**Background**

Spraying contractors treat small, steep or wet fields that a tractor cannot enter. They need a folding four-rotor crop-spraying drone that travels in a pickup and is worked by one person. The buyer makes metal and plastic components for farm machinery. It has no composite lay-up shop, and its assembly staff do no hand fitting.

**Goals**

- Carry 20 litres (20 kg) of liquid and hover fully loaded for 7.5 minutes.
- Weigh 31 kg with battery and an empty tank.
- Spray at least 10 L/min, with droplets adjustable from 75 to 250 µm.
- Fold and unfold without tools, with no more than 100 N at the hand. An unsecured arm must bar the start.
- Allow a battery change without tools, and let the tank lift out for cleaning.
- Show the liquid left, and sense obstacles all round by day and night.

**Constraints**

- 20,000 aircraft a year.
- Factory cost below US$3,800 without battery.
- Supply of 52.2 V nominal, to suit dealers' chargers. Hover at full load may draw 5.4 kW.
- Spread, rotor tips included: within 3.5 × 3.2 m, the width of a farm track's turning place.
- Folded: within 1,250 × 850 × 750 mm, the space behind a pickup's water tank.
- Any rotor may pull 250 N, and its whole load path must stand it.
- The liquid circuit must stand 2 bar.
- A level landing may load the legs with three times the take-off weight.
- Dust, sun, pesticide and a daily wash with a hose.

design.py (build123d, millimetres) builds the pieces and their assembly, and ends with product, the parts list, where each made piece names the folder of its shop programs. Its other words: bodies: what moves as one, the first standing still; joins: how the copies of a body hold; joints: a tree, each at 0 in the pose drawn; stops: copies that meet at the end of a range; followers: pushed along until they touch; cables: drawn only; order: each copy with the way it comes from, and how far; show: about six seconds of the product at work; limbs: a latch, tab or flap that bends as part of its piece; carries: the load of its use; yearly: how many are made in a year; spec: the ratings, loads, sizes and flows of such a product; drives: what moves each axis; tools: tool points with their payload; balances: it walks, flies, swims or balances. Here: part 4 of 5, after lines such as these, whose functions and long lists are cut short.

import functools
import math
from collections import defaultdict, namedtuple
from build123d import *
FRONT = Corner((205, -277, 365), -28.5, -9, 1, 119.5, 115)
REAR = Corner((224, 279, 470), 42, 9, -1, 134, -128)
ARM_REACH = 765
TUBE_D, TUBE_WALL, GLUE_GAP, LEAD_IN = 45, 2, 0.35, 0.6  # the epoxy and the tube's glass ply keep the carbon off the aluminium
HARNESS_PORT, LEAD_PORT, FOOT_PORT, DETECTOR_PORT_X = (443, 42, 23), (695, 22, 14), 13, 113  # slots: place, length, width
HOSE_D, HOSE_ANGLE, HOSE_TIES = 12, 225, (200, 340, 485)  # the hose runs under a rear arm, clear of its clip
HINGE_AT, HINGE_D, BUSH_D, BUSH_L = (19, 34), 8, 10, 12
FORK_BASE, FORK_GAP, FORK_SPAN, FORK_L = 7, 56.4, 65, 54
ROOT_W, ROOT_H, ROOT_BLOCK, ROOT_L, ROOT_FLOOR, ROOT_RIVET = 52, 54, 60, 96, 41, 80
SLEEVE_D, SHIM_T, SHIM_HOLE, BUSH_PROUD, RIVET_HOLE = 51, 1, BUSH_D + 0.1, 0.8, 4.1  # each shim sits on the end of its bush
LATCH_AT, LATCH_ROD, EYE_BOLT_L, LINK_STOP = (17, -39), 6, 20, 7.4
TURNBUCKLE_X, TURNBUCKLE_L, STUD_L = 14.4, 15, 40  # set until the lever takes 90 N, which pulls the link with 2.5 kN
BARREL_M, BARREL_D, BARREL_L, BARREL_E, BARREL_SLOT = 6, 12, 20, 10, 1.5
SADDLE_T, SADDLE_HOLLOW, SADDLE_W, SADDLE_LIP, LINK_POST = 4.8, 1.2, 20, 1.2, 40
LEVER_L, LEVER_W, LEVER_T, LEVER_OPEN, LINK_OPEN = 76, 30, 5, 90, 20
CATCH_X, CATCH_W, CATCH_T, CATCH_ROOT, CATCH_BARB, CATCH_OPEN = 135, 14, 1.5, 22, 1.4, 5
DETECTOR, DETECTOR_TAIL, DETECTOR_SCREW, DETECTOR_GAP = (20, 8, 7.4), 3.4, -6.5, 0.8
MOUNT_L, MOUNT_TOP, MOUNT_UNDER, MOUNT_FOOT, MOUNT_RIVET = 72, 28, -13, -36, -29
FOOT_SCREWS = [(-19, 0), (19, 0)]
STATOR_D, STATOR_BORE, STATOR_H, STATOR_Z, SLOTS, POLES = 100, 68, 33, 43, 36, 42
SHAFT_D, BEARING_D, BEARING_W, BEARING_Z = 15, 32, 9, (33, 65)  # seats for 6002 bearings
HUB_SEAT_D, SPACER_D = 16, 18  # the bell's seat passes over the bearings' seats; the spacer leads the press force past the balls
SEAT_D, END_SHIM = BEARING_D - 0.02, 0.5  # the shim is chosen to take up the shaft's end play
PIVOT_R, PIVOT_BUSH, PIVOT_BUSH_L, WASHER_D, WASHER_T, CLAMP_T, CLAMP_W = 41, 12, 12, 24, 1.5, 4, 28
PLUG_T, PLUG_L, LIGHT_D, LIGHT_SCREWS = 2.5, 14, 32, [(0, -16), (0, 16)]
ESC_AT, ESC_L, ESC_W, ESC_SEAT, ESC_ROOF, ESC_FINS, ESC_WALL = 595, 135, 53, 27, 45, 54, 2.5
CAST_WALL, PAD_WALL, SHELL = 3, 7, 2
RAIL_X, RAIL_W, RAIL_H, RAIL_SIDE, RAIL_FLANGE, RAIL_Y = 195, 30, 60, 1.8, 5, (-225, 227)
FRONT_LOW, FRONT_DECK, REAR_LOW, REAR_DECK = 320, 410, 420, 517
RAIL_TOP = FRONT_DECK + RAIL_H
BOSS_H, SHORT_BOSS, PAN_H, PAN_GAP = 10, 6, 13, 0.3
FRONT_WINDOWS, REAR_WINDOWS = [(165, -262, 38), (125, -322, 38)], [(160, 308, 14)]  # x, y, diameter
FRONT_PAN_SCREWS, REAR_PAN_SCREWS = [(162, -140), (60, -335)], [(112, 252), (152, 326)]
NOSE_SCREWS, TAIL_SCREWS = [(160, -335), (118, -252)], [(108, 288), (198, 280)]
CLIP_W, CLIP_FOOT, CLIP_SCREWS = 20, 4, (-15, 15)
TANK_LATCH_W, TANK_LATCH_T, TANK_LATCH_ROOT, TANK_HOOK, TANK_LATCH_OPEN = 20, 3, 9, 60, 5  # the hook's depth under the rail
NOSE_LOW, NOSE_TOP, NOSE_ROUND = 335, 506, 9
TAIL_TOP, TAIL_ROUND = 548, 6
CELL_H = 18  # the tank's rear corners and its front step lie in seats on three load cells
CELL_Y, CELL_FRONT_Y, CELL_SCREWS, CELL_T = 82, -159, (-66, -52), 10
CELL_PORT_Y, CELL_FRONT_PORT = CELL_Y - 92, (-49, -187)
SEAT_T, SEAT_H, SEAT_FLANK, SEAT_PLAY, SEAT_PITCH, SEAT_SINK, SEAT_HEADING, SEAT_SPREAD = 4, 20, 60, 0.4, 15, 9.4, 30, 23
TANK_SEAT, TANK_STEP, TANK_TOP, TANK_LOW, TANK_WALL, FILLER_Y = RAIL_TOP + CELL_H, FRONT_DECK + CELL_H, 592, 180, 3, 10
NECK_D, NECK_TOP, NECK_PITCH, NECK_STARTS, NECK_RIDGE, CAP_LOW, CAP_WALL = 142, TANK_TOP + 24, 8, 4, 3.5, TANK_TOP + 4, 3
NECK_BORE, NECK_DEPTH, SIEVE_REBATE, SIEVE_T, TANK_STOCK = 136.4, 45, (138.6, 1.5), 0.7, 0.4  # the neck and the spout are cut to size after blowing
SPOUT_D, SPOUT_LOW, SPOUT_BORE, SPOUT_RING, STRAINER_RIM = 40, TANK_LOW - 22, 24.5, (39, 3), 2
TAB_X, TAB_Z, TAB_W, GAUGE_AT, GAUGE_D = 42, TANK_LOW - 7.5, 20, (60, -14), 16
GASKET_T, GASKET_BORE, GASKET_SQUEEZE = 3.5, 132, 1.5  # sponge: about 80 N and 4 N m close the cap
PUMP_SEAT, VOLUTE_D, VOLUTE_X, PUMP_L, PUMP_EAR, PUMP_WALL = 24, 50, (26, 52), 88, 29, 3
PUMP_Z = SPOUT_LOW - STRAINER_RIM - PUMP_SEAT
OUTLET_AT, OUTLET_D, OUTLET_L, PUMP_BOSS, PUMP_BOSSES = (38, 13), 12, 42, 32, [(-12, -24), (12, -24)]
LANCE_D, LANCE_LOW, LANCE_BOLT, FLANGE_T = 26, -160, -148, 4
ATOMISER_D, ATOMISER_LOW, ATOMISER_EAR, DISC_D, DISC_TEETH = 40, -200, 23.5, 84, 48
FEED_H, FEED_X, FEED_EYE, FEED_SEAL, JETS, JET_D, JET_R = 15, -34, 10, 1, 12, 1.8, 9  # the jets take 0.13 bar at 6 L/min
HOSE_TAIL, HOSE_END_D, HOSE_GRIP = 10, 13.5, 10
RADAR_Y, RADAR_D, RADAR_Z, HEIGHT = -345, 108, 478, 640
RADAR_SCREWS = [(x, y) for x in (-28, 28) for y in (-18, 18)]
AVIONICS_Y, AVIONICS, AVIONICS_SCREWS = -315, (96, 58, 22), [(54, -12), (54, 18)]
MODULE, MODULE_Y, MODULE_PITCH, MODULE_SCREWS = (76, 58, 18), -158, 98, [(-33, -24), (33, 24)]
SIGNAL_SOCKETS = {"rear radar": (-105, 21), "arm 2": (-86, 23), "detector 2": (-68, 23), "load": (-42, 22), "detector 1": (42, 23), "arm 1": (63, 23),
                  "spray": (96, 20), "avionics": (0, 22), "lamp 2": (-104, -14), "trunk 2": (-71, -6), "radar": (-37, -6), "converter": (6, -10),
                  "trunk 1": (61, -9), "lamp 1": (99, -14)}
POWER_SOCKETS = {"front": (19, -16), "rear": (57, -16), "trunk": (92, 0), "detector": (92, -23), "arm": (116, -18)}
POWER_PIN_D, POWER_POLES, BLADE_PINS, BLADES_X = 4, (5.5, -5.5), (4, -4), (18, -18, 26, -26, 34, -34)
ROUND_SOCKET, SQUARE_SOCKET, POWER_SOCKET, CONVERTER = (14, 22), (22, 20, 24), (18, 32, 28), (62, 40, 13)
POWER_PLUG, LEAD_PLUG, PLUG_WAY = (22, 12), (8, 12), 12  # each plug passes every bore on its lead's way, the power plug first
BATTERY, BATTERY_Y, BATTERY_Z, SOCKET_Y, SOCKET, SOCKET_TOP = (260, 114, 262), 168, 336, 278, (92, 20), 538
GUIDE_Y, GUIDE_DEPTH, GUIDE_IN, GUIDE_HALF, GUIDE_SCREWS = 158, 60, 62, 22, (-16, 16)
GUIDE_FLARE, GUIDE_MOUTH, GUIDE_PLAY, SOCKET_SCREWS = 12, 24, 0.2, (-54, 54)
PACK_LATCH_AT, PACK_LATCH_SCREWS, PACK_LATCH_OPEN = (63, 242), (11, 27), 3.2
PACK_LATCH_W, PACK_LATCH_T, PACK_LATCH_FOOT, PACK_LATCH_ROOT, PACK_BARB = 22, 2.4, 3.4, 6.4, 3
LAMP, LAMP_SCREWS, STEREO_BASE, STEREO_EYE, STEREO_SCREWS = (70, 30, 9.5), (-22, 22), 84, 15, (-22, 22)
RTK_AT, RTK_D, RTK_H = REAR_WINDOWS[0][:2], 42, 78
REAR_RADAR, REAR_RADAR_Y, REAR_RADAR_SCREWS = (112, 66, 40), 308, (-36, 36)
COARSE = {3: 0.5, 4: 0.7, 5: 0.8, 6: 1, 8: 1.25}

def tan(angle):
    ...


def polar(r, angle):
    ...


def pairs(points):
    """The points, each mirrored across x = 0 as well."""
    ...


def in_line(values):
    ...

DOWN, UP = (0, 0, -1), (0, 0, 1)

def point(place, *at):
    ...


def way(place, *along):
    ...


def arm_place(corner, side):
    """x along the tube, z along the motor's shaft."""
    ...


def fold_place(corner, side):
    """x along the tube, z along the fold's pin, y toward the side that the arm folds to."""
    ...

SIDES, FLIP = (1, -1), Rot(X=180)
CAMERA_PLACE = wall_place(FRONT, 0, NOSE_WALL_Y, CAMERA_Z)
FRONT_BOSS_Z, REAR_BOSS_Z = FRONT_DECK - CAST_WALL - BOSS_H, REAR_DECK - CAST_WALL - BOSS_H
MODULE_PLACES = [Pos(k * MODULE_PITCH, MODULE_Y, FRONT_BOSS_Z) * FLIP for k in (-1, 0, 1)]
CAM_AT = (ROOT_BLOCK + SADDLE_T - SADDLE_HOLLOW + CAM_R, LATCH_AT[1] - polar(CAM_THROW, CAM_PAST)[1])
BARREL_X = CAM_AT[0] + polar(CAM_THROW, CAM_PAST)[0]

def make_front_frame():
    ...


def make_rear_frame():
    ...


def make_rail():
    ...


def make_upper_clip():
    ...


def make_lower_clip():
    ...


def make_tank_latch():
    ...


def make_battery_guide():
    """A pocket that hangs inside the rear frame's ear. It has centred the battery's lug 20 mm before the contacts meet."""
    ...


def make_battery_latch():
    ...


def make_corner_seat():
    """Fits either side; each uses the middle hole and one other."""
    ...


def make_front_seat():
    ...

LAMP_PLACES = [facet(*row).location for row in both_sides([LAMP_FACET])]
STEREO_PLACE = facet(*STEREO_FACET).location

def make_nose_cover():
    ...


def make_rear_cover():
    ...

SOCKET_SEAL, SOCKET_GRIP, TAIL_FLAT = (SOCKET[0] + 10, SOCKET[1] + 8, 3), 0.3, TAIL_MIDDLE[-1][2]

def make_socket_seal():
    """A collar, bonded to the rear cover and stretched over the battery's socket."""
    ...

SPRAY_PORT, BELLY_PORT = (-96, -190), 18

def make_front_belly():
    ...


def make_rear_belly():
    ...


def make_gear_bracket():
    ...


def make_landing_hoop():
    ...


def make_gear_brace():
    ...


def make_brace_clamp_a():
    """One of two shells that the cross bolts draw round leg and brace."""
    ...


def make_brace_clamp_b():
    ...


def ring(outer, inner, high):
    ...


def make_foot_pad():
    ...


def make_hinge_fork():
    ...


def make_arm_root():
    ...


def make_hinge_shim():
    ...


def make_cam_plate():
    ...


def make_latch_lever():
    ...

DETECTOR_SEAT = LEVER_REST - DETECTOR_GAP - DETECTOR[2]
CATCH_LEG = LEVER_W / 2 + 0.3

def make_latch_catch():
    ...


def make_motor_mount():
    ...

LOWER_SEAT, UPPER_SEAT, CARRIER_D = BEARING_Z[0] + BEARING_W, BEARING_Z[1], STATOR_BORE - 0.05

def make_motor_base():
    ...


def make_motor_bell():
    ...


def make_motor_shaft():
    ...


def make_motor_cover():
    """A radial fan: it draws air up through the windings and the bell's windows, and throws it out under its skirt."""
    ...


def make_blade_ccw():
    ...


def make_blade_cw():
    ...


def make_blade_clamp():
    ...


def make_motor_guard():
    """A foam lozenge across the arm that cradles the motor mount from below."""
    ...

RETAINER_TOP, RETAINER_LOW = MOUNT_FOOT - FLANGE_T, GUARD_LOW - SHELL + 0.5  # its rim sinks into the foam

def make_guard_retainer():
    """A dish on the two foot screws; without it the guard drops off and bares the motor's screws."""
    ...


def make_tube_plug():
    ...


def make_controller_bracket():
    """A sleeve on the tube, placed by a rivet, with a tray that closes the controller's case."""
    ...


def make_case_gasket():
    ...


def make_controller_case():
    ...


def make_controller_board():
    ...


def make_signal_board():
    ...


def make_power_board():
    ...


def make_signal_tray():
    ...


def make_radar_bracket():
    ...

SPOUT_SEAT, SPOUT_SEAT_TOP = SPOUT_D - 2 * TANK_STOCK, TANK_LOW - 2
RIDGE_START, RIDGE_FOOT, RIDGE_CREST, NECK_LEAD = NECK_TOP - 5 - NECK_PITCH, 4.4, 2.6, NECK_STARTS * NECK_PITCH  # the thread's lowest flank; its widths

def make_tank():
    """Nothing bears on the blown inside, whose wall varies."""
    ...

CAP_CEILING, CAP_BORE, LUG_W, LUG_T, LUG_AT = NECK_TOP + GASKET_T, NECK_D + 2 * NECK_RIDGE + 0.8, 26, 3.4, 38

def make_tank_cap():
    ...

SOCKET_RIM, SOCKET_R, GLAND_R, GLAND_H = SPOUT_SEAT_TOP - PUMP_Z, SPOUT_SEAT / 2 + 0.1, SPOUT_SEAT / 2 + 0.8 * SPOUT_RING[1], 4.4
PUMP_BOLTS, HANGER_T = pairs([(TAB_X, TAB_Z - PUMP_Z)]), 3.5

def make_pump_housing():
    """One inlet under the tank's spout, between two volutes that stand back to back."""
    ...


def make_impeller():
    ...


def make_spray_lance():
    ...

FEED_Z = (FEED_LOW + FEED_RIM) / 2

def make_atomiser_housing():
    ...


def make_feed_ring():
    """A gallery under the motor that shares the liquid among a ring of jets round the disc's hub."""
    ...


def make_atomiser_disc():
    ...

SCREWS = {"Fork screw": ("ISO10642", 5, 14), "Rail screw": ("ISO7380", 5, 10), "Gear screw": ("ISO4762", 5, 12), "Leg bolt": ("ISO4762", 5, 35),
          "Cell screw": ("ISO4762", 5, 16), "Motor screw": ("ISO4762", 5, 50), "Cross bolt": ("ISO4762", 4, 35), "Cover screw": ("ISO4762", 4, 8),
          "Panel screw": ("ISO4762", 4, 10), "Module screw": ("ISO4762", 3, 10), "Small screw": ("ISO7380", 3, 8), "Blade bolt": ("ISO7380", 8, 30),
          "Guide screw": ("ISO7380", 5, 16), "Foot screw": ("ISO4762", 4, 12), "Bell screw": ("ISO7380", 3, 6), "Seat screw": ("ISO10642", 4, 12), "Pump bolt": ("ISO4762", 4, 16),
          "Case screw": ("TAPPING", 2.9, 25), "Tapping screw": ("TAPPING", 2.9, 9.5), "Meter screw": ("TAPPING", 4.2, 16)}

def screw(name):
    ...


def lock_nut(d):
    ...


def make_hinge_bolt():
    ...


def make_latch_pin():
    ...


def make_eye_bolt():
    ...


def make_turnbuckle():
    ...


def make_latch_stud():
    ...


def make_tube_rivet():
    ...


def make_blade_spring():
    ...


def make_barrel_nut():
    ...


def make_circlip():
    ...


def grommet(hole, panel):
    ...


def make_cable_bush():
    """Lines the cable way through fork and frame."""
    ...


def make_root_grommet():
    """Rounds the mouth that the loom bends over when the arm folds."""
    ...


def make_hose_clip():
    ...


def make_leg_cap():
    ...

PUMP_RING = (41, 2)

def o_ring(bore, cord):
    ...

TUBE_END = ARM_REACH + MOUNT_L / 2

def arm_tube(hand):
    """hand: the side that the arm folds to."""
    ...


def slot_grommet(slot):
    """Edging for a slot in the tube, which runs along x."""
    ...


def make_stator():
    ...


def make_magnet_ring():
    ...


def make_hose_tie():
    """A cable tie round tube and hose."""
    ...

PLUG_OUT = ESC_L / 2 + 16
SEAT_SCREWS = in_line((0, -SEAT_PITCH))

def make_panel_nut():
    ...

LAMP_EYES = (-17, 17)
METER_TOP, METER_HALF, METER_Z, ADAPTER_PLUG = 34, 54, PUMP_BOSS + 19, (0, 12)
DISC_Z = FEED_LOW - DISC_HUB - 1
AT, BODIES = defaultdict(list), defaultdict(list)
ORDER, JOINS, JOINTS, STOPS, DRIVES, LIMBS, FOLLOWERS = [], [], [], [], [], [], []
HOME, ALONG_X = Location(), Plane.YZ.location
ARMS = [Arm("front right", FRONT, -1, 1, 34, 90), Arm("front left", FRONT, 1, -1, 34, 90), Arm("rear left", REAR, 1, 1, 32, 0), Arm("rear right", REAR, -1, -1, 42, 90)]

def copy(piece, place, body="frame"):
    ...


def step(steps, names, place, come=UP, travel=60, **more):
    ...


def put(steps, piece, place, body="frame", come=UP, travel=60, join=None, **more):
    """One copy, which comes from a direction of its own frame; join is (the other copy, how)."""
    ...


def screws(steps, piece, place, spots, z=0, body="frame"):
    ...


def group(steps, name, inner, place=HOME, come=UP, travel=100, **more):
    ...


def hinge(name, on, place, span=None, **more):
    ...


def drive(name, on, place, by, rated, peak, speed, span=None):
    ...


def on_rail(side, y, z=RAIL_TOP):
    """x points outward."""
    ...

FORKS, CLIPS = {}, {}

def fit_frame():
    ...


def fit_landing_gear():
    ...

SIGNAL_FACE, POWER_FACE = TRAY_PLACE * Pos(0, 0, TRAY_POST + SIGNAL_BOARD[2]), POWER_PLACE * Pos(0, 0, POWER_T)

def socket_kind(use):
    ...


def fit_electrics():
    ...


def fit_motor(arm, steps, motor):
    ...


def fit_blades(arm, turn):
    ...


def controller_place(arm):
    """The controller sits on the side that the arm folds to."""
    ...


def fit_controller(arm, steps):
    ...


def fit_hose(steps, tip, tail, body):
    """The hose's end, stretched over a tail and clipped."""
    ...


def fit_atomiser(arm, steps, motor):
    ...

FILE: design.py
SLOT_GROMMETS = {"Harness edging": HARNESS_PORT, "Lead edging": LEAD_PORT}

def fit_arm(arm):
    body, link, lever, hook = (f"{arm.name} {part}" for part in ("fold", "latch link", "latch lever", "latch catch"))
    place, fold, steps = arm_place(arm.corner, arm.side), fold_place(arm.corner, arm.side), []
    motor, hand = place * Pos(ARM_REACH, 0, 0), arm.corner.fold_side * arm.side
    root = put(steps, "Arm root", fold, body)
    for end in (HOME, FLIP):
        put(steps, "Hinge bush", fold * Pos(*HINGE_AT) * end * Pos(0, 0, ROOT_H / 2 + BUSH_PROUD - BUSH_L), body, travel=15, join=(root, "press"))
    for z, come in ((ROOT_H / 2, UP), (-ROOT_H / 2 - SHIM_T, DOWN)):
        put(steps, "Hinge shim", fold * Pos(0, 0, z), body, come, 10, (root, "glue"))
    put(steps, "Root grommet", fold * Pos(FORK_BASE + 0.1, 0) * ALONG_X, body, DOWN, 10, (root, "glue"))
    seat = put(steps, "Cam plate", fold * Pos(ROOT_BLOCK, 0) * ALONG_X * Rot(Z=-90), body, join=(root, "glue"))
    tube = put(steps, "Arm tube A" if arm.corner.fold_side == arm.side else "Arm tube B", place, body, (1, 0, 0), join=(root, "glue"))
    put(steps, "Lead grommet", place * Pos(DETECTOR_PORT_X, 0) * Rot(X=90 * hand) * Pos(0, 0, TUBE_D / 2 - 4), body, travel=10, join=(tube, "glue"))
    latch, barrel, pin = [], fold * Pos(BARREL_X, LATCH_AT[1]), fold * Pos(*LATCH_AT)
    handle = put(latch, "Latch lever", fold * Pos(*CAM_AT) * Rot(X=-90), lever)
    put(latch, "Barrel nut", barrel * Pos(0, 0, BARREL_E), link, travel=25)
    put(latch, "Latch stud", barrel * Pos(BARREL_D / 4, 0) * ALONG_X, link, DOWN, 25)
    put(latch, "Turnbuckle", pin * Pos(TURNBUCKLE_X, 0) * ALONG_X * Rot(Z=30), link, DOWN, 15)
    bolt = put(latch, "Eye bolt", pin, link, (-1, 0, 0), 15)
    steps += [{"group": link, "steps": latch}, {"put": ["@" + link], "path": [way(fold, SADDLE_HOLLOW + 0.3, 0, 0), way(fold, 0, -30, 0)]}]
    keeper, collar = [], fold * Plane((CATCH_X, 0, 0), x_dir=UP, z_dir=(1, 0, 0)).location
    catch = put(keeper, "Latch catch", collar, body, join=(tube, "glue"))
    put(keeper, "Arm detector", sensor := collar * Pos(0, DETECTOR_SEAT) * Rot(X=-90), body)
    screws(keeper, "Tapping screw", sensor, [(DETECTOR_SCREW, 0)], DETECTOR_TAIL, body)
    group(steps, hook, keeper, collar, travel=TUBE_END)
    bracket = put(steps, "Controller bracket", controller_place(arm), body, (1, 0, 0), 290, (tube, "glue"))
    put(steps, "Tube rivet", controller_place(arm) * FLIP * Pos(0, 0, SLEEVE_D / 2), body, travel=14, join=(bracket, "stake"))
    mount = put(steps, "Motor mount", motor, body, (1, 0, 0), 80, (tube, "glue"))
    put(steps, "Lead grommet", motor * Pos(0, 0, -SLEEVE_D / 2), body, DOWN, 20, (mount, "glue"))
    for angle in (0, 180):
        for spot, sleeve in ((fold * Pos(ROOT_RIVET, 0), root), (motor * Pos(MOUNT_RIVET, 0) * Rot(X=90), mount)):
            put(steps, "Tube rivet", spot * Rot(X=angle) * Pos(0, 0, SLEEVE_D / 2), body, travel=14, join=(sleeve, "stake"))  # a blind rivet, set wet in sealant
    for piece, slot in SLOT_GROMMETS.items():
        put(steps, piece, place * Pos(slot[0], 0) * Rot(X=-90 * hand), body, travel=10, join=(tube, "glue"))
    end = place * Pos(TUBE_END, 0, 0) * ALONG_X
    put(steps, "Tube plug", end, body, join=(tube, "glue"))
    put(steps, "Status light", end * Pos(0, 0, PLUG_T), body)
    screws(steps, "Tapping screw", end, LIGHT_SCREWS, PLUG_T + 3, body)
    fit_controller(arm, steps)
    turn = fit_motor(arm, steps, motor)
    put(steps, "Motor guard", motor, body, DOWN, 80)
    put(steps, *(("Spray lance", motor) if arm.corner is REAR else ("Radio antenna", motor * Pos(0, 0, MOUNT_FOOT))), body, DOWN)
    put(steps, "Guard retainer", motor, body, DOWN, 130)
    screws(steps, "Foot screw", motor * FLIP, FOOT_SCREWS, SHELL - RETAINER_TOP, body)
    if arm.corner is REAR:
        fit_atomiser(arm, steps, motor)
        for x in HOSE_TIES:
            steps.append({"put": [tie := copy("Hose tie", place * Pos(x, 0) * ALONG_X * Rot(Z=90 + hand * (HOSE_ANGLE - 90)), body)], "in_place": "tied"})
            JOINS.append([tie, tube, "clamp"])
    upright = HOME if hand > 0 else FLIP
    group(ORDER, f"{arm.name} arm", steps, fold, (1, 0, 0), 160)
    put(ORDER, "Hinge bolt", fold * Pos(*HINGE_AT) * upright, travel=80)
    put(ORDER, "Hinge nut", fold * Pos(*HINGE_AT) * upright * FLIP * Pos(0, 0, FORK_SPAN / 2), travel=12)
    put(ORDER, "Latch pin", pin * upright * Pos(0, 0, -9), travel=22, join=(FORKS[arm], "press"))
    hinge(link, "frame", pin * FLIP, [0, LINK_OPEN], after={hook: CATCH_OPEN, lever: LEVER_OPEN}, holds_by="hand")
    hinge(lever, link, barrel * FLIP, [0, LEVER_OPEN], after={hook: CATCH_OPEN}, holds_by=[handle, seat])
    LIMBS.append({"name": hook, "of": catch, "box": [[CATCH_LEG - 2, CATCH_ROOT + 2, -CATCH_W], [CATCH_LEG + 8, 60, CATCH_W]],
                  "at": point(collar, CATCH_LEG + CATCH_T / 2, CATCH_ROOT, 0), "axis": way(collar, *DOWN), "range": [0, CATCH_OPEN]})
    hinge(body, "frame", fold * Pos(*HINGE_AT), [0, arm.corner.fold], after=before_folding(arm), holds_by=[handle, seat])
    STOPS.extend([{"joint": body, "at": 0, "between": [root, FORKS[arm]]}, {"joint": body, "at": arm.corner.fold, "between": [tube, CLIPS[arm]]},
                  {"joint": lever, "at": 0, "between": [handle, catch]}, {"joint": link, "at": LINK_OPEN, "between": [bolt, FORKS[arm]]}])
    FOLLOWERS.append({"joint": f"{arm.name} clip", "between": [CLIPS[arm], tube], "toward": -1})
    return turn


STOW_OUT, STOW_TUCK = 6, 4.5  # folded blades point outside their arm, and the outer one is tucked back


def stowed(arm):
    """Joint values that lay the blades side by side over the arm."""
    heading = arm.corner.heading if arm.side > 0 else 180 - arm.corner.heading
    hand = arm.corner.fold_side * arm.side
    blades = {f"{arm.name} blade {k + 1}": side * (arm.swing - 90 - STOW_TUCK * (side == hand)) for k, side in enumerate(SIDES)}
    return {f"{arm.name} rotor": (heading + 90 + STOW_OUT * hand - arm.rotor) % 360 - 180, **blades}


def before_folding(arm):
    """The latch opens and the blades are stowed; a rear arm follows the front arm of its side."""
    moves = {f"{arm.name} latch catch": CATCH_OPEN, f"{arm.name} latch lever": LEVER_OPEN, f"{arm.name} latch link": LINK_OPEN, **stowed(arm)}
    for other in ARMS:
        if arm.corner is REAR and other.corner is FRONT and other.side == arm.side:
            moves |= {**before_folding(other), f"{other.name} fold": FRONT.fold}
    return {joint: value for joint, value in moves.items() if value}


def fit_covers():
    steps = []
    cover = put(steps, "Nose cover", HOME)
    put(steps, "Radar seal", Pos(0, RADAR_Y, NOSE_TOP), join=(cover, "glue"))
    for place in LAMP_PLACES:
        step(steps, [copy("Lamp", place), *(copy("Lamp lens", place * Pos(x, 0, LAMP[2] - 1.5)) for x in LAMP_EYES)], place)
        screws(steps, "Small screw", place * FLIP, in_line(LAMP_SCREWS), SHELL)
    put(steps, "Stereo camera", STEREO_PLACE, come=DOWN, travel=20)
    screws(steps, "Small screw", STEREO_PLACE, in_line(STEREO_SCREWS))
    group(ORDER, "nose", steps, travel=320)
    screws(ORDER, "Cover screw", HOME, pairs(NOSE_SCREWS), FRONT_DECK + SHELL)
    steps = []
    cover = put(steps, "Rear cover", HOME)
    put(steps, "Socket seal", Pos(0, SOCKET_Y, TAIL_FLAT), join=(cover, "glue"))
    for x, y in pairs([RTK_AT]):
        put(steps, "RTK antenna", Pos(x, y, TAIL_TOP))
        put(steps, "Panel nut", Pos(x, y, TAIL_TOP - SHELL) * FLIP, travel=35)
    group(ORDER, "tail", steps)
    screws(ORDER, "Cover screw", HOME, pairs(TAIL_SCREWS), REAR_DECK + SHELL)
    put(ORDER, "Front belly", HOME, come=DOWN, travel=80)
    put(ORDER, "Belly grommet", Pos(*SPRAY_PORT, FRONT_LOW - PAN_H), come=DOWN, travel=10)
    screws(ORDER, "Cover screw", Pos(0, 0, FRONT_BOSS_Z) * Rot(Y=180), pairs(FRONT_PAN_SCREWS), SHELL)
    steps, radar = [], Pos(0, REAR_RADAR_Y, REAR_LOW - PAN_H)
    put(steps, "Rear belly", HOME)
    put(steps, "Rear radar", radar, come=DOWN)
    screws(steps, "Cover screw", radar, in_line(REAR_RADAR_SCREWS), SHELL)
    group(ORDER, "rear belly", steps, come=DOWN, travel=90)
    screws(ORDER, "Cover screw", Pos(0, 0, REAR_BOSS_Z) * Rot(Y=180), pairs(REAR_PAN_SCREWS), SHELL)


PUMP_PLACE = Pos(0, FILLER_Y, PUMP_Z) * Rot(Z=180) * Plane.XZ.location
SIDE_NAMES = {1: "left", -1: "right"}


def fit_tank():
    steps, pumps, axis = [], [], Pos(0, FILLER_Y, 0)
    tank, under = put(steps, "Tank", HOME, "tank"), Pos(*GAUGE_AT, TANK_LOW - SHELL)
    sleeve = put(steps, "Gauge gasket", under, "tank", DOWN, 20, (tank, "press"))
    put(steps, "Level gauge", under, "tank", DOWN, 75, (sleeve, "press"))
    housing = put(pumps, "Pump housing", PUMP_PLACE, "tank")
    put(pumps, "Outlet strainer", axis * Pos(0, 0, SPOUT_LOW - STRAINER_RIM), "tank", join=(housing, "press"))
    put(pumps, "Spout gasket", axis * Pos(0, 0, SPOUT_SEAT_TOP - GLAND_H + SPOUT_RING[1] / 2), "tank")
    for side in SIDES:
        name, place, inner = f"{SIDE_NAMES[side]} pump", PUMP_PLACE * Rot(Y=90 * side) * Pos(0, 0, -VOLUTE_X[1]), []
        step(inner, parts := [copy("Pump motor", place, "tank"), copy("Pump rotor", place, name)], place)
        put(inner, "Pump seal", place * Pos(0, 0, 3), "tank", travel=20)
        put(inner, "Impeller", place * Pos(0, 0, 8), name, travel=20)
        put(inner, "Lock nut", place * Pos(0, 0, 15), name, travel=10)
        group(pumps, name, inner, place, DOWN, 30)
        screws(pumps, "Tapping screw", place * FLIP, [(0, PUMP_EAR), (0, -PUMP_EAR)], 3, "tank")
        drive(name, "tank", place, parts, 0.08, 0.2, 48000)  # 1 bar; 6 L/min through valve and hose take 0.6
    for piece, place in (("Flow meter", PUMP_PLACE), ("Spray adapter", PUMP_PLACE * Rot(Y=180))):
        put(pumps, piece, place, "tank")
        screws(pumps, "Meter screw", place, PUMP_BOSSES, PUMP_BOSS + 3, "tank")
    for side in SIDES:
        fit_hose(pumps, PUMP_PLACE * Pos(side * (METER_HALF + 14), OUTLET_AT[1], METER_Z) * Rot(Y=90 * side) * Rot(Z=-90), "Flow meter-1", "tank")
    group(steps, "pumps", pumps, come=DOWN, travel=60)
    screws(steps, "Pump bolt", PUMP_PLACE, PUMP_BOLTS, TANK_WALL, "tank")
    for spot in PUMP_BOLTS:
        put(steps, "Lock nut", PUMP_PLACE * Pos(*spot, -TANK_WALL - HANGER_T) * FLIP, "tank", travel=8)
    put(steps, "Filler sieve", axis * Pos(0, 0, NECK_TOP - SIEVE_REBATE[1]), "tank", travel=70, join=(tank, "rests"))
    lid = []
    cap = put(lid, "Tank cap", axis, "cap")
    put(lid, "Cap gasket", axis * Pos(0, 0, CAP_CEILING - GASKET_T - GASKET_SQUEEZE), "cap", DOWN, 25, (cap, "press"))
    put(lid, "Cap vent", axis * Pos(0, 0, CAP_CEILING), "cap", travel=10, join=(cap, "snap"))
    group(steps, "cap", lid, travel=3 * NECK_PITCH, lead=NECK_LEAD, at=axis.position)
    group(ORDER, "tank", steps, travel=570)
    latches = {f"{SIDE_NAMES[side]} tank latch": TANK_LATCH_OPEN for side in SIDES}
    for side, name in zip(SIDES, latches):
        foot = on_rail(side, FILLER_Y, FRONT_DECK)
        own = foot * Plane.XZ.location
        latch = put(ORDER, "Tank latch", own, come=(1, 0, 0))
        screws(ORDER, "Rail screw", foot * Rot(X=180), [(0, y) for y in CLIP_SCREWS], CLIP_FOOT - 0.1)
        LIMBS.append({"name": name, "of": latch, "box": [[-30, -TANK_HOOK - 30, -TANK_LATCH_W], [0, -TANK_LATCH_ROOT - 2, TANK_LATCH_W]],
                      "at": point(own, -RAIL_W / 2 - 0.5, -TANK_LATCH_ROOT, 0), "axis": way(own, *UP), "range": [0, TANK_LATCH_OPEN]})
    JOINTS.append({"name": "tank", "type": "slide", "on": "frame", "moves": "tank", "at": (0, 0, TANK_SEAT), "axis": UP, "range": [0, 570], "after": latches, "loose": True})
    JOINTS.append({"name": "cap", "type": "screw", "on": "tank", "moves": "cap", "at": (0, FILLER_Y, CAP_LOW), "axis": UP, "pitch": NECK_LEAD, "range": [0, 90], "comes_out": True})


def fit_battery():
    pack = put(ORDER, "Battery", HOME, "battery", travel=320)
    foot = Pos(*PACK_LATCH_AT, REAR_DECK)
    latch = put(ORDER, "Battery latch", foot * Plane.XZ.location, come=(0, 1, 0), travel=100)
    screws(ORDER, "Panel screw", foot, in_line(PACK_LATCH_SCREWS), PACK_LATCH_FOOT)
    LIMBS.append({"name": "battery latch", "of": latch, "box": [[-10, PACK_LATCH_ROOT + 2, -PACK_LATCH_W], [12, 105, PACK_LATCH_W]],
                  "at": point(foot, PACK_LATCH_T / 2, 0, PACK_LATCH_ROOT), "axis": (0, 1, 0), "range": [0, PACK_LATCH_OPEN]})
    JOINTS.append({"name": "battery", "type": "slide", "on": "frame", "moves": "battery", "at": (0, GUIDE_Y, RAIL_TOP), "axis": UP, "range": [0, 320],
                   "after": {"battery latch": PACK_LATCH_OPEN}, "comes_out": True, "holds_by": "hand"})
    STOPS.append({"joint": "battery", "at": 0, "between": [pack, "Battery guide-1"]})


fit_frame()
fit_landing_gear()
fit_electrics()
ROTORS = [fit_arm(arm) for arm in ARMS]
fit_covers()
for arm_and_rotor in zip(ARMS, ROTORS):
    fit_blades(*arm_and_rotor)
fit_tank()
fit_battery()


# ================================================================ cables and hoses
CABLES = []
CORE_D, SIGNAL_D, THIN_D, TRUNK_D, WRAP_D = 6, 4, 3, 7, 22
SLACK_X, SLACK_PITCH = 400, 76
NECK_X, FRONT_LOOM, REAR_LOOM = 48, 338, 446  # where a loom leaves the arm; the heights of the looms under the boards


def on(place, *corners, body="frame"):
    return [(body, point(place, *corner)) for corner in corners]


def beside(side, *corners, body="frame"):
    return [(body, Vector(side * x, y, z)) for x, y, z in corners]


def plug_in(place, x, y, high, level):
    """The last two corners of a cable that rises from a level into a plug."""
    end = point(place, x, y, high)
    return on(HOME, (end.X, end.Y, level), end)


def signal_plug(use, level=FRONT_LOOM):
    return plug_in(SIGNAL_FACE, *SIGNAL_SOCKETS[use], ROUND_SOCKET[1] if socket_kind(use) == "Round socket" else SQUARE_SOCKET[2], level)


def power_plug(use, side, level=REAR_LOOM, pole=0):
    (x, y), high = POWER_SOCKETS[use], {"Round socket": ROUND_SOCKET, "Trunk socket": SQUARE_SOCKET, "Power socket": POWER_SOCKET}[socket_kind(use)][-1]
    return plug_in(POWER_FACE, side * x, y + pole, high, level)


def module_plug(k, x, y, level=352):
    return plug_in(MODULE_PLACES[k], x, y, MODULE[2], level)


def cable(d, corners, finish="black rubber"):
    """Straight runs from corner to corner; each corner is rounded as widely as its neighbours allow."""
    runs = [b - a for (_, a), (_, b) in zip(corners, corners[1:])]
    wants = [0, *(max(tan(a.get_angle(b) / 2), 0.05) for a, b in zip(runs, runs[1:])), 0]
    through = [[*corners[0], runs[0].normalized()]]
    for k, (body, at) in enumerate(corners[1:-1], 1):
        back = wants[k] * min(8 * d, *(0.96 * runs[n].length / (wants[n] + wants[n + 1]) for n in (k - 1, k)))
        through += [[body, at + run.normalized() * reach, run.normalized()] for run, reach in ((runs[k - 1], -back), (runs[k], back))]
    CABLES.append({"d": d, "finish": finish, "through": through + [[*corners[-1], runs[-1].normalized()]]})


def wire_arm(arm):
    side, hand, front = arm.side, arm.corner.fold_side * arm.side, arm.corner is FRONT
    place, number, feed = arm_place(arm.corner, side), 1 if side < 0 else 2, ARM_REACH + FEED_X

    def along(*corners):
        """y is toward the controller's side."""
        return [(f"{arm.name} fold" if x > 0 else "frame", point(place, x, hand * y, z)) for x, y, z in corners]

    def through_fold(lane, deep):
        """Three loose turns in the tube pay out the 70 mm that the fold takes, and draw it back in."""
        start = math.degrees(math.atan2(lane[1], lane[0]))
        return along(*[(SLACK_X - k * SLACK_PITCH / 4, *polar(17, start + 90 * k)) for k in range(1, 12)], (NECK_X, *lane), (0, *lane), (-deep, *lane))

    def harness(z, lane, deep):
        return along((inner, 36, z), (HARNESS_PORT[0] + 32, 36, z), (HARNESS_PORT[0] - 34, lane[0], z)) + through_fold(lane, deep)

    inner, outer = ESC_AT - PLUG_OUT, ESC_AT + PLUG_OUT
    cable(WRAP_D, along((24, 0, 0), (0, 0, 0), (-16, 0, 0)), "black fabric")  # a gathered woven sleeve keeps the leads together and out of the fold's faces
    for k, (z, lane) in enumerate(((-5.6, (4, -7)), (0.8, (8.1, -1.4)))):
        if front:
            run = harness(z, lane, 64 + 8 * k) + beside(side, (164, -268 - 4 * k, 412), (201, -278 - 4 * k, 432 + 7 * k), (201, -220, 432 + 7 * k))
            run += beside(side, (201, 276 + 8 * k, 432 + 7 * k), (60, 276 + 8 * k, 430 + 7 * k)) + power_plug("front", side, 434 + 7 * k, POWER_POLES[k])
        else:
            run = harness(z, lane, 30) + beside(side, (150, 272 - 2 * k, 456 + 7 * k), (95, 274 - 2 * k, 446 + 7 * k)) + power_plug("rear", side, 445 + 6 * k, POWER_POLES[k])
        cable(CORE_D, run)
    tail = signal_plug(f"arm {number}", 345) if front else beside(side, (160, 276, 470)) + power_plug("arm", side, 460)
    cable(SIGNAL_D, harness(6.4, (5.5, 6), 30) + tail)
    tail = signal_plug(f"detector {number}", 350) if front else power_plug("detector", side, 452)
    run = on(fold_place(arm.corner, side), (CATCH_X - DETECTOR[1] / 2, -DETECTOR_SEAT - 2, 0), body=f"{arm.name} fold")
    run += along((DETECTOR_PORT_X, -DETECTOR_SEAT - 2, 0), (DETECTOR_PORT_X, -9, 0), (172, -9, -11), (172, -9, 11), (NECK_X, -2, 7), (0, -2, 7), (-30, -2, 7))  # its loop rolls as the arm folds
    cable(THIN_D, run + tail)
    for k in (-1, 0, 1):  # phases
        x, y = polar(STATOR_D / 2 - 7, 140 + 10 * k)
        cable(SIGNAL_D, along((outer, 41, 8 * k), (outer + 13 - 3 * k, 41, 8 * k), (outer + 26 - 3 * k, 40 - 7 * k, 29), (ARM_REACH + x - 6, y, 28), (ARM_REACH + x, y, STATOR_Z - 4.5)))
    cable(THIN_D, along((outer, 31, 2.6), (outer + 8, 31, 2.6), (outer + 30, 6, 2.6), (TUBE_END - 30, 0, 2), (TUBE_END + PLUG_T - LEAD_PLUG[1], 0, 0)))  # status light
    lane = (-5.2, 0)
    if front:
        run = along((ARM_REACH, 0, MOUNT_FOOT), (ARM_REACH, 0, -4), (inner, *lane), (SLACK_X, *lane)) + through_fold(lane, 30)
        cable(THIN_D, run + beside(side, (130, -215, 352)) + module_plug(2, 6 * side, 7, 356))
    else:
        cable(SIGNAL_D, along((outer, 31, -2.6), (outer + 8, 31, -2.6), (outer + 30, 6, -2.6), (ARM_REACH + 3, 0, 2), (ARM_REACH + 6, 0, LANCE_BOLT),
                              (ARM_REACH + 3, 0, ATOMISER_LOW + 34 + LEAD_PLUG[1])))
        tied, wide = (polar((d + HOSE_D) / 2 + 0.1, HOSE_ANGLE) for d in (TUBE_D, SLEEVE_D + 4))
        run = along((feed, 0, FEED_Z), (feed - 70, 0, FEED_Z), (feed - 90, *wide), (inner + 10, *wide), (HOSE_TIES[-1] + 10, *tied), (HOSE_TIES[0] - 50, *tied))
        run += on(fold_place(arm.corner, side), (HINGE_AT[0] + 45, HINGE_AT[1] - 15, -hand * 62), body=f"{arm.name} fold")  # a free loop under the fold's pin
        run += beside(side, (190, 250, 375), (150, 250, 280))
        cable(HOSE_D, run + on(PUMP_PLACE, *[(-side * x, OUTLET_AT[1], METER_Z) for x in (140, METER_HALF + 14)], body="tank"), "#d5d6cf plastic")


def wire_frame():
    for side, number in ((-1, 1), (1, 2)):
        run = beside(side, (189, 292, 424), (189, -240, 424), (160, -256, 420), (140, -262, 332))
        cable(TRUNK_D, power_plug("trunk", side, 426)[::-1] + run + signal_plug(f"trunk {number}", 330))
        cable(THIN_D, beside(side, (*RTK_AT, TAIL_TOP - 9), (*RTK_AT, 448), (187, 262, 446), (187, -240, 446), (128, -290, 446), (80, -291, 428), (AVIONICS[0] / 2, -292, 428)))
        run = beside(side, (RAIL_X, CELL_Y + CELL_SCREWS[0] - 8, 477), (RAIL_X, CELL_PORT_Y + 3, 477), (RAIL_X, CELL_PORT_Y - 4, 456), (RAIL_X, -236, 456), (156, -256, 456), (152, -258, 385))
        cable(THIN_D, run + beside(side, (120, -205, 364)) + module_plug(1, 11 * side, 0, 364))
        lamp = on(LAMP_PLACES[side < 0], (0, 0, 0), (0, 0, -16))
        cable(SIGNAL_D, lamp + beside(side, (128, -330, 430), (128, -330, 346)) + signal_plug(f"lamp {number}", 346))
    radar = on(HOME, (0, REAR_RADAR_Y - 16, REAR_LOW - PAN_H), (0, REAR_RADAR_Y - 16, 420), (120, 268, 420), (187, 266, 437), (187, -238, 437), (166, -250, 437), (164, -246, 344))
    cable(SIGNAL_D, radar + signal_plug("rear radar", 344))
    radar = on(HOME, (0, RADAR_Y, RADAR_Z), (0, RADAR_Y, 456), (50, -296, 456), (100, -298, 456), (118, -318, 450), (118, -318, 352))
    cable(SIGNAL_D, radar + signal_plug("radar", 344))
    left, right = (on(HOME, (side * AVIONICS[0] / 2, -299, 421), (side * 92, -299, 424)) for side in SIDES)
    cable(TRUNK_D, right + on(HOME, (-126, -317, 440), (-126, -317, 336)) + signal_plug("avionics"))
    cable(SIGNAL_D, left + on(HOME, (130, -316, 430), (130, -316, 374), (132, -215, 360)) + module_plug(2, 0, -6, 358))
    cable(SIGNAL_D, on(CAMERA_PLACE, (0, 0, 0), (0, 0, -38)) + on(HOME, (-117, -322, 372), (-117, -325, 446), (-78, -296, 448), (-44, -300, 452), (-44, -300, FRONT_DECK + AVIONICS[2])))
    eye = STEREO_BASE / 2
    cable(SIGNAL_D, on(STEREO_PLACE, (eye, 0, -11), (eye, 0, -26)) + on(HOME, (eye - 8, -384, 421), (eye - 8, AVIONICS_Y - AVIONICS[1] / 2, 421)))
    x, y = CELL_FRONT_PORT
    cable(THIN_D, on(HOME, (x, CELL_FRONT_Y - 11, 418), (x, y - 1, 422), (x, y - 1, 404), (x, y, 358)) + module_plug(1, 0, -7, 358))
    cable(SIGNAL_D, module_plug(1, 0, 7, 344)[::-1] + signal_plug("load", 342))
    cable(TRUNK_D, module_plug(0, -9, 0, 344)[::-1] + signal_plug("spray", 344))


def wire_tank():
    def at_pumps(*corners):
        return on(PUMP_PLACE, *corners, body="tank")

    middle, face = -PUMP_BOSS - 10, -PUMP_BOSS - 20 - ROUND_SOCKET[1]
    cable(TRUNK_D, at_pumps((*ADAPTER_PLUG, face), (*ADAPTER_PLUG, face - 50)) + on(HOME, (*SPRAY_PORT, 230), (*SPRAY_PORT, 326)) + module_plug(0, 9, 6, 354))
    for side in SIDES:
        cable(SIGNAL_D, at_pumps((side * 92, 0, 1.5 - VOLUTE_D / 2), (side * 92, 0, middle), (side * 40, 0, middle)))
    cable(THIN_D, at_pumps((28, -14, PUMP_BOSS + 14), (28, -38, PUMP_BOSS + 14), (28, -38, middle), (28, -14, middle)))  # flow meter
    (x, y), z = GAUGE_AT, TANK_LOW - SHELL - 4
    cable(THIN_D, on(HOME, (x, y - 11, z), (x, y - 34, z), (26, y - 34, z)) + at_pumps((-26, z - PUMP_Z, middle), (-26, 30, middle)))


for each in ARMS:
    wire_arm(each)
wire_frame()
wire_tank()

# ================================================================ pieces
CAST, NYLON, COVER = ("aluminium A380", "#2b2c2e paint"), ("PA6-GF30", "#1d1e20 plastic"), ("ASA", "#6e7174 plastic")
PROFILE, BOARD = ("aluminium 6061-T6", "#34363a paint"), ("FR4", "#1b1b1d plastic")
MADE = {"Front frame": CAST, "Rear frame": CAST, "Rail": PROFILE, "Hinge fork": CAST, "Hinge shim": ("stainless steel 304", "stainless steel"),
        "Upper clip": NYLON, "Lower clip": NYLON, "Battery guide": NYLON, "Battery latch": NYLON, "Socket seal": ("rubber EPDM", "black rubber"),
        "Corner seat": NYLON, "Front seat": NYLON, "Tank latch": NYLON,
        "Landing hoop": ("aluminium 6061-T6", "#18191b paint"), "Gear brace": ("aluminium 6061-T6", "#18191b paint"), "Brace clamp A": NYLON, "Brace clamp B": NYLON,
        "Gear bracket": CAST, "Foot pad": ("rubber EPDM", "black rubber"),
        "Power board": BOARD, "Signal board": BOARD, "Signal tray": NYLON, "Radar bracket": ("aluminium 5052-H32", "aluminium"),
        "Arm root": CAST, "Cam plate": ("sintered bronze", "bronze"), "Latch lever": CAST, "Latch catch": NYLON,
        "Motor mount": CAST, "Tube plug": NYLON, "Guard retainer": NYLON,
        "Motor guard": ("foam", "#3a3b3b plastic"),  # expanded polypropylene
        "Controller bracket": NYLON, "Controller case": CAST, "Case gasket": ("silicone", "black rubber"), "Controller board": ("FR4", "green plastic"),
        "Motor base": CAST, "Motor bell": CAST, "Motor shaft": ("stainless steel 303", "stainless steel"), "Motor cover": ("PA6-GF30", "#55575a plastic"),
        "Blade CCW": NYLON, "Blade CW": NYLON,
        "Blade clamp": ("aluminium 6061-T6", "#74767a paint"),
        "Spray lance": NYLON, "Atomiser housing": NYLON, "Feed ring": NYLON, "Atomiser disc": NYLON,
        "Nose cover": COVER, "Rear cover": COVER, "Front belly": COVER, "Rear belly": COVER,
        "Tank": ("HDPE", "#ece9d2 plastic"), "Tank cap": ("PP", "#2a2c30 plastic"), "Pump housing": ("PP-GF30", "#1d1e20 plastic"), "Impeller": ("PPS-GF40", "#4a3b2a plastic")}


def thread(d, a, b, male=False, pitch=0):
    return {"male": male, "d": d, "pitch": pitch or COARSE[d], "from": a, "to": b}


def tapped(d, spots, z0, z1):
    return [thread(d, (x, y, z0), (x, y, z1)) for x, y in spots]


def bought(name, material, finish, grams, *threads):
    return {"bought": name, "material": material, "finish": finish, "grams": grams, **({"threads": list(threads)} if threads else {})}


BLACK, GREY = "#1d1e20 plastic", "#7b7e82 plastic"
MOTOR_KIT = "frameless brushless outrunner motor 100 x 33, 48 KV, 52 V 4000 W"
PUMP_DRIVE, ATOMISER_DRIVE = "canned magnetic-drive brushless pump motor with driver, 52 V 80 W", "sealed brushless atomiser motor with driver, 52 V 150 W, 10000 rpm"
RADAR_UNIT, LAMP_UNIT, CAMERA_UNIT = "omnidirectional phased-array radar 12 V 15 W", "twin LED spotlight 12 V 6 W", "FPV camera on tilt gimbal motor 12 V 3 W"
PIECES = {name: {"folder": name.lower().replace(" ", "_"), "material": material, "finish": finish} for name, (material, finish) in MADE.items()}
PIECES |= {name: {"bought": f"{kind} {'' if kind == 'TAPPING' else 'M'}{d}x{length}"} for name, (kind, d, length) in SCREWS.items()}
for wet in ("Cross bolt", "Foot screw", "Tapping screw", "Meter screw", "Case screw", "Seat screw", "Pump bolt"):  # A4, where the spray reaches
    PIECES[wet] |= {"material": "stainless steel 316", "finish": "stainless steel"}
PIECES |= {
    "Lock nut": {"bought": "ISO10511 M4", "material": "stainless steel 316", "finish": "stainless steel"},
    "Hinge nut": {"bought": "ISO7040 M6"}, "Latch pin": {"bought": "ISO2338 6x18"},
    "Bearing outer ring": {"bought": "BEARING 6002"}, "Bearing inner ring": {"bought": "BEARING 6002"},  # sealed, 6002-2RS, on a k5 shaft
    "Pump seal": {"bought": "ORING 41x2", "material": "rubber FKM"},
    "Circlip": bought("shaft circlip DIN 471 15 x 1, groove 14.3 x 1.1", "spring steel", "blackened spring steel", 0.7),
    "Hinge bolt": bought("shoulder screw 8 x 65, M6, ISO 7379, 12.9, zinc flake", "alloy steel 12.9", "zinc steel", 32, thread(6, (0, 0, -FORK_SPAN / 2), (0, 0, -FORK_SPAN / 2 - 9.5), True)),
    "Hinge bush": bought("wrapped composite bush 8 x 10 x 12", "bronze", "bronze", 2.4),  # sold oversize for a 10 H7 bore, drawn as fitted
    "Eye bolt": bought("swing eye bolt DIN 444 M6 x 20, left-hand, A2", "stainless steel 304", "stainless steel", 9.5, thread(LATCH_ROD, (8, 0, 0), (EYE_BOLT_L, 0, 0), True)),
    "Turnbuckle": bought("hexagon turnbuckle nut M6 x 15, left- and right-hand, self-locking, A2", "stainless steel 304", "stainless steel", 7,
                         thread(LATCH_ROD, (0, 0, 0), (0, 0, TURNBUCKLE_L))),  # the half on the eye bolt is left-handed
    "Latch stud": {"bought": f"ROD M{LATCH_ROD}x{STUD_L}", "material": "stainless steel 304", "finish": "stainless steel"},
    "Tube rivet": bought("stainless blind rivet 4 x 10, dome, grip 4.5 to 6.5", "stainless steel 304", "stainless steel", 1.5) | {"set": True},
    "End shim": bought("shim washer DIN 988 15 x 21 x 0.5", "spring steel", "steel", 0.7),
    "Bearing spacer": bought("bearing spacer sleeve 15.1 x 18 x 23, length within 0.02", "aluminium 6061-T6", "aluminium", 4.7),  # grows with the tower
    "Blade spring": bought("disc spring DIN 2093 C, 25 x 12.2 x 0.7, 600 N, stainless", "stainless spring steel 301", "stainless steel", 2.05) | {"flexible": True},
    "Barrel nut": bought(f"cross dowel barrel nut M{BARREL_M}, {BARREL_D} x {BARREL_L}, slotted, steel", "mild steel S235", "zinc steel", 15.6,
                         thread(BARREL_M, (-BARREL_D / 2, 0, -BARREL_E), (BARREL_D / 2, 0, -BARREL_E))),
    "Blade bush": bought("spacer sleeve 8.2 x 12 x 12, stainless", "stainless steel 304", "stainless steel", 5.7),
    "Blade washer": bought("PTFE-faced bronze thrust washer 12 x 24 x 1.5", "bronze", "bronze", 4),
    "Panel nut": bought("panel nut M12 x 1, A4", "stainless steel 316", "stainless steel", 2.5, thread(12, (0, 0, 0), (0, 0, 3), pitch=1)),
    **{f"Arm tube {k}": bought(f"roll-wrapped carbon fibre tube 45 x 41 x 760 with a glass outer ply, drilled to pattern {k}", "carbon fibre composite", "#202124 plastic", 315) for k in "AB"},
    "Stator": bought(MOTOR_KIT, "laminated steel and copper", "copper", 800), "Magnet ring": bought(MOTOR_KIT, "steel with neodymium magnets", "#232426 paint", 440),
    "Arm detector": bought("flat inductive proximity sensor 20 x 8 x 7.4, potted, 2 mm on any metal, 12 V", "PBT-GF30", BLACK, 6),
    "Hose tie": bought("cable tie 4.8 x 200, weatherproof", "PA6", BLACK, 1.3) | {"flexible": True},
    "Status light": bought("LED status light 12 V 1 W", "PC", "#d9dde0 plastic", 9),
    "Radio antenna": bought("dipole antenna 2.4 and 5.8 GHz", "ABS", BLACK, 22),
    "Controller plug": bought("sealed blade connector, socket and keyed plug, 60 V 90 A", "PBT-GF30", BLACK, 28),
    "Motor plug": bought("sealed three-pole blade connector, socket and keyed plug, 60 V 90 A", "PBT-GF30", BLACK, 28),
    "Plug seal": bought("panel seal for the blade connector", "rubber EPDM", "#c0281e plastic", 0.3),
    "Thermal pad": bought("thermal gap pad 49 x 40 x 1", "silicone", "#8fa0b3 plastic", 4.7),
    "Capacitor pad": bought("self-adhesive thermal gap pad 32 x 38 x 1", "silicone", "#8fa0b3 plastic", 3),
    "Round socket": bought("sealed round signal connector, socket and keyed plug", "PBT-GF30", BLACK, 5),
    "Trunk socket": bought("sealed multiway connector, socket and keyed plug, black", "PBT-GF30", BLACK, 11),
    "Payload socket": bought("sealed multiway connector, socket and keyed plug, white", "PBT-GF30", "#efe8d4 plastic", 11),
    "Power socket": bought("sealed two-pole power connector, socket and keyed plug, 60 V 90 A", "PBT-GF30", BLACK, 26),
    "Battery socket": bought("blind-mate battery blade connector, keyed, flanged, 60 V 320 A", "PBT-GF30", BLACK, 118, *tapped(4, in_line(SOCKET_SCREWS), BOSS_H, 2)),
    "Converter": bought("shielded DC-DC converter module 52 V to 12 V, 100 W", "aluminium", "#2a2a2c paint", 55),
    "Battery": bought("lithium flight battery 14S 52.2 V 16 Ah with BMS protection, thermistor, fuse and power switch", "PC-ABS", "#45484c plastic", 7140),
    "Load cell": bought("beam load cell 50 kg", "aluminium", "aluminium", 45, *tapped(4, SEAT_SCREWS, CELL_H - SEAT_T, 2)),
    "Spray controller": bought("spray controller 12 V 2 W, with a terminal board for the pumps' supply", "PC-ABS", "#55565a plastic", 85),
    "Load sensor unit": bought("three-channel load sensor module 12 V 0.5 W", "PC-ABS", "#55565a plastic", 75),
    "Radio module": bought("radio link module 12 V 5 W", "aluminium", "#55565a paint", 110),
    "Avionics": bought("flight controller with IMU, compass, barometer and RTK receiver, 12 V 12 W", "aluminium", "#6b6e72 paint", 260),
    "Radar base": bought(RADAR_UNIT, "aluminium", "#303134 paint", 420, *tapped(4, RADAR_SCREWS, 0, 10)), "Radome": bought(RADAR_UNIT, "ASA", GREY, 180),
    "Rear radar": bought("backward and downward radar 12 V 4 W", "ASA", GREY, 220, *tapped(4, in_line(REAR_RADAR_SCREWS), 0, -9)),
    "RTK antenna": bought("helical RTK antenna with M12 stud", "ASA", GREY, 45, thread(12, (0, 0, 0), (0, 0, -9), True, 1)),
    "Lamp": bought(LAMP_UNIT, "aluminium", "#232426 paint", 34, *tapped(3, in_line(LAMP_SCREWS), 0, 7.2)), "Lamp lens": bought(LAMP_UNIT, "PC", "clear", 1.5),
    "Stereo camera": bought("stereo vision camera 12 V 2 W", "aluminium", "#151517 paint", 50, *tapped(3, in_line(STEREO_SCREWS), -SHELL, -10)),
    "Gimbal": bought(CAMERA_UNIT, "PA6-GF30", BLACK, 70), "Camera": bought(CAMERA_UNIT, "aluminium", "#2c2d30 paint", 55),
    "Pump motor": bought(PUMP_DRIVE, "PP-GF30", BLACK, 260), "Pump rotor": bought(PUMP_DRIVE, "stainless steel 316", "stainless steel", 60, thread(4, (0, 0, 15), (0, 0, 22), True)),
    "Atomiser motor": bought(ATOMISER_DRIVE, "aluminium", "#232426 paint", 85),
    "Atomiser rotor": bought(ATOMISER_DRIVE, "stainless steel 316", "stainless steel", 35, thread(4, (0, 0, DISC_Z), (0, 0, DISC_Z - 7), True)),

    "Flow meter": bought("two-channel electromagnetic flow meter with push-in seals and anti-drip valves, 12 V", "PP-GF30", BLACK, 170),
    "Spray adapter": bought("sealed connector module with terminal board, 52 V 8 A", "PP-GF30", BLACK, 70),
    "Level gauge": bought("push-in float level sensor 12.6", "PP", BLACK, 14),
    "Filler sieve": bought("filler strainer basket 138", "stainless steel 316", "stainless steel", 55),
    "Outlet strainer": bought("flanged suction strainer 24 x 46", "PP", BLACK, 8),
    "Cap gasket": bought("closed-cell EPDM sponge gasket 143 x 132 x 5", "foam", "black rubber", 2), "Spout gasket": {"bought": "ORING 39x3", "material": "rubber FKM"},
    "Gauge gasket": bought("tank grommet 12 x 16 x 11, for walls of 2 to 9", "rubber EPDM", "black rubber", 1.7),
    "Hose end": bought("spray hose 8 x 12", "TPU", "#d5d6cf plastic", 0.8),  # one with its hose, which runs on among the cables
    "Hose clip": bought("spring band hose clip 13", "stainless spring steel 301", "stainless steel", 2),
    "Feed gasket": bought("flat gasket 40 x 10 x 1.2, 40 Shore A", "rubber EPDM", "black rubber", 1.6),
    "Radar seal": bought("flat sealing ring 116 x 107.4 x 2", "rubber EPDM", "black rubber", 3.5),
    **{piece: bought(f"grommet edging for a slot {length} x {width} in a 2 wall", "rubber EPDM", "black rubber", 0.5) for piece, (_, length, width) in SLOT_GROMMETS.items()},
    "Deck grommet": bought("grommet for a 38 hole in a 3 wall", "rubber EPDM", "black rubber", 4), "Small grommet": bought("grommet for a 14 hole in a 3 wall", "rubber EPDM", "black rubber", 1),
    "Belly grommet": bought("grommet for an 18 hole in a 2 wall", "rubber EPDM", "black rubber", 1.4), "Cable bush": bought("flanged grommet sleeve 23 x 25 x 15", "rubber EPDM", "black rubber", 2.4),
    "Leg cap": bought("end plug for tube 22 x 1.5", "TPE", BLACK, 2), "Lead grommet": bought("grommet sleeve 11 x 13 x 5", "rubber EPDM", "black rubber", 0.3),
    "Root grommet": bought("grommet sleeve 23.4 x 27 x 4", "rubber EPDM", "black rubber", 0.6),
    "Cap vent": bought("umbrella vent valve 22", "silicone", "#55585c plastic", 1),
}


def every(part, value, arms=ARMS):
    return {f"{arm.name} {part}": value(arm) for arm in arms}


def spraying(turns):
    """Rotors, pumps and discs run together; diagonal rotors turn the same way, and each impeller toward its outlet."""
    return {**every("rotor", lambda arm: stowed(arm)[f"{arm.name} rotor"] + 360 * turns * arm.spin), **every("atomiser", lambda arm: 720 * turns * arm.spin, ARMS[2:]),
            **{f"{name} pump": 720 * turns * side for side, name in SIDE_NAMES.items()}}


SHOW = [{"move": every("blade 1", lambda arm: arm.swing) | every("blade 2", lambda arm: -arm.swing), "seconds": 1},
        {"move": spraying(5) | {"camera tilt": 70}, "seconds": 3.5, "steady": True},
        {"move": {joint: value for arm in ARMS for joint, value in stowed(arm).items() if "blade" in joint} | every("latch catch", lambda arm: CATCH_OPEN), "seconds": 0.8},
        {"move": every("latch lever", lambda arm: LEVER_OPEN) | {"camera tilt": 0}, "seconds": 0.8},
        {"move": every("latch link", lambda arm: LINK_OPEN) | every("latch catch", lambda arm: 0), "seconds": 0.4},
        {"move": every("fold", lambda arm: FRONT.fold, ARMS[:2]), "seconds": 1},
        {"move": every("fold", lambda arm: REAR.fold, ARMS[2:]), "seconds": 1}]


def placed(piece, shape):
    return [place * shape for place in AT[piece]]


if __name__ == "__main__":
    assembly = Compound(children=[
        *placed("Front frame", make_front_frame()),  # Front frame
        *placed("Rear frame", make_rear_frame()),  # Rear frame
        *placed("Rail", make_rail()),  # Rail
        *placed("Hinge fork", make_hinge_fork()),  # Hinge fork
        *placed("Hinge shim", make_hinge_shim()),  # Hinge shim
        *placed("Upper clip", make_upper_clip()),  # Upper clip
        *placed("Lower clip", make_lower_clip()),  # Lower clip
        *placed("Battery guide", make_battery_guide()),  # Battery guide
        *placed("Battery latch", make_battery_latch()),  # Battery latch
        *placed("Corner seat", make_corner_seat()),  # Corner seat
        *placed("Front seat", make_front_seat()),  # Front seat
        *placed("Tank latch", make_tank_latch()),  # Tank latch
        *placed("Landing hoop", make_landing_hoop()),  # Landing hoop
        *placed("Gear brace", make_gear_brace()),  # Gear brace
        *placed("Brace clamp A", make_brace_clamp_a()),  # Brace clamp A
        *placed("Brace clamp B", make_brace_clamp_b()),  # Brace clamp B
        *placed("Gear bracket", make_gear_bracket()),  # Gear bracket
        *placed("Foot pad", make_foot_pad()),  # Foot pad
        *placed("Power board", make_power_board()),  # Power board
        *placed("Signal board", make_signal_board()),  # Signal board
        *placed("Signal tray", make_signal_tray()),  # Signal tray
        *placed("Radar bracket", make_radar_bracket()),  # Radar bracket
        *placed("Arm root", make_arm_root()),  # Arm root
        *placed("Cam plate", make_cam_plate()),  # Cam plate
        *placed("Latch lever", make_latch_lever()),  # Latch lever
        *placed("Latch catch", make_latch_catch()),  # Latch catch
        *placed("Motor mount", make_motor_mount()),  # Motor mount
        *placed("Tube plug", make_tube_plug()),  # Tube plug
        *placed("Motor guard", make_motor_guard()),  # Motor guard
        *placed("Guard retainer", make_guard_retainer()),  # Guard retainer
        *placed("Controller bracket", make_controller_bracket()),  # Controller bracket
        *placed("Controller case", make_controller_case()),  # Controller case
        *placed("Case gasket", make_case_gasket()),  # Case gasket
        *placed("Controller board", make_controller_board()),  # Controller board
        *placed("Motor base", make_motor_base()),  # Motor base
        *placed("Motor bell", make_motor_bell()),  # Motor bell
        *placed("Motor shaft", make_motor_shaft()),  # Motor shaft
        *placed("Motor cover", make_motor_cover()),  # Motor cover
        *placed("Blade CCW", make_blade_ccw()),  # Blade CCW
        *placed("Blade CW", make_blade_cw()),  # Blade CW
        *placed("Blade clamp", make_blade_clamp()),  # Blade clamp
        *placed("Spray lance", make_spray_lance()),  # Spray lance
        *placed("Atomiser housing", make_atomiser_housing()),  # Atomiser housing
        *placed("Feed ring", make_feed_ring()),  # Feed ring
        *placed("Atomiser disc", make_atomiser_disc()),  # Atomiser disc
        *placed("Nose cover", make_nose_cover()),  # Nose cover
        *placed("Rear cover", make_rear_cover()),  # Rear cover
        *placed("Socket seal", make_socket_seal()),  # Socket seal
        *placed("Front belly", make_front_belly()),  # Front belly
        *placed("Rear belly", make_rear_belly()),  # Rear belly
        *placed("Tank", make_tank()),  # Tank
        *placed("Tank cap", make_tank_cap()),  # Tank cap
        *placed("Pump housing", make_pump_housing()),  # Pump housing
        *placed("Impeller", make_impeller()),  # Impeller
        *placed("Fork screw", screw("Fork screw")),  # Fork screw
        *placed("Rail screw", screw("Rail screw")),  # Rail screw
        *placed("Gear screw", screw("Gear screw")),  # Gear screw
        *placed("Leg bolt", screw("Leg bolt")),  # Leg bolt
        *placed("Cell screw", screw("Cell screw")),  # Cell screw
        *placed("Motor screw", screw("Motor screw")),  # Motor screw
        *placed("Cross bolt", screw("Cross bolt")),  # Cross bolt
        *placed("Cover screw", screw("Cover screw")),  # Cover screw
        *placed("Panel screw", screw("Panel screw")),  # Panel screw
        *placed("Module screw", screw("Module screw")),  # Module screw
        *placed("Small screw", screw("Small screw")),  # Small screw
        *placed("Blade bolt", screw("Blade bolt")),  # Blade bolt
        *placed("Guide screw", screw("Guide screw")),  # Guide screw
        *placed("Foot screw", screw("Foot screw")),  # Foot screw
        *placed("Bell screw", screw("Bell screw")),  # Bell screw
        *placed("Seat screw", screw("Seat screw")),  # Seat screw
        *placed("Pump bolt", screw("Pump bolt")),  # Pump bolt
        *placed("Case screw", screw("Case screw")),  # Case screw
        *placed("Tapping screw", screw("Tapping screw")),  # Tapping screw
        *placed("Meter screw", screw("Meter screw")),  # Meter screw
        *placed("Deck grommet", grommet(FRONT_WINDOWS[0][2], CAST_WALL)),  # Deck grommet
        *placed("Small grommet", grommet(REAR_WINDOWS[0][2], CAST_WALL)),  # Small grommet
        *placed("Belly grommet", grommet(BELLY_PORT, SHELL)),  # Belly grommet
        *placed("Cable bush", make_cable_bush()),  # Cable bush
        *placed("Root grommet", make_root_grommet()),  # Root grommet
        *placed("Lead grommet", ring(FOOT_PORT, FOOT_PORT - 2, RAIL_FLANGE)),  # Lead grommet
        *placed("Harness edging", slot_grommet(HARNESS_PORT)),  # Harness edging
        *placed("Lead edging", slot_grommet(LEAD_PORT)),  # Lead edging
        *placed("Hose tie", make_hose_tie()),  # Hose tie
        *placed("Hose end", ring(HOSE_END_D, HOSE_TAIL, HOSE_GRIP)),  # Hose end
        *placed("Hose clip", make_hose_clip()),  # Hose clip
        *placed("Leg cap", make_leg_cap()),  # Leg cap
        *placed("Lock nut", lock_nut(4)),  # Lock nut
        *placed("Hinge nut", lock_nut(6)),  # Hinge nut
        *placed("Latch pin", make_latch_pin()),  # Latch pin
        *placed("Bearing outer ring", ring(BEARING_D, 21.6, BEARING_W)),  # Bearing outer ring
        *placed("Bearing inner ring", ring(21, SHAFT_D, BEARING_W)),  # Bearing inner ring
        *placed("Pump seal", o_ring(*PUMP_RING)),  # Pump seal
        *placed("Circlip", make_circlip()),  # Circlip
        *placed("Hinge bolt", make_hinge_bolt()),  # Hinge bolt
        *placed("Hinge bush", ring(BUSH_D, HINGE_D + 0.02, BUSH_L)),  # Hinge bush
        *placed("Eye bolt", make_eye_bolt()),  # Eye bolt
        *placed("Turnbuckle", make_turnbuckle()),  # Turnbuckle
        *placed("Latch stud", make_latch_stud()),  # Latch stud
        *placed("Tube rivet", make_tube_rivet()),  # Tube rivet
        *placed("End shim", ring(21, SHAFT_D + 0.1, END_SHIM)),  # End shim
        *placed("Bearing spacer", ring(SPACER_D, SHAFT_D + 0.1, UPPER_SEAT - LOWER_SEAT)),  # Bearing spacer
        *placed("Blade spring", make_blade_spring()),  # Blade spring
        *placed("Barrel nut", make_barrel_nut()),  # Barrel nut
        *placed("Blade bush", ring(PIVOT_BUSH, 8.2, PIVOT_BUSH_L)),  # Blade bush
        *placed("Blade washer", ring(WASHER_D, PIVOT_BUSH + 0.1, WASHER_T)),  # Blade washer
        *placed("Panel nut", make_panel_nut()),  # Panel nut
        *placed("Arm tube A", arm_tube(1)),  # Arm tube A
        *placed("Arm tube B", arm_tube(-1)),  # Arm tube B
        *placed("Stator", make_stator()),  # Stator
        *placed("Magnet ring", make_magnet_ring()),  # Magnet ring
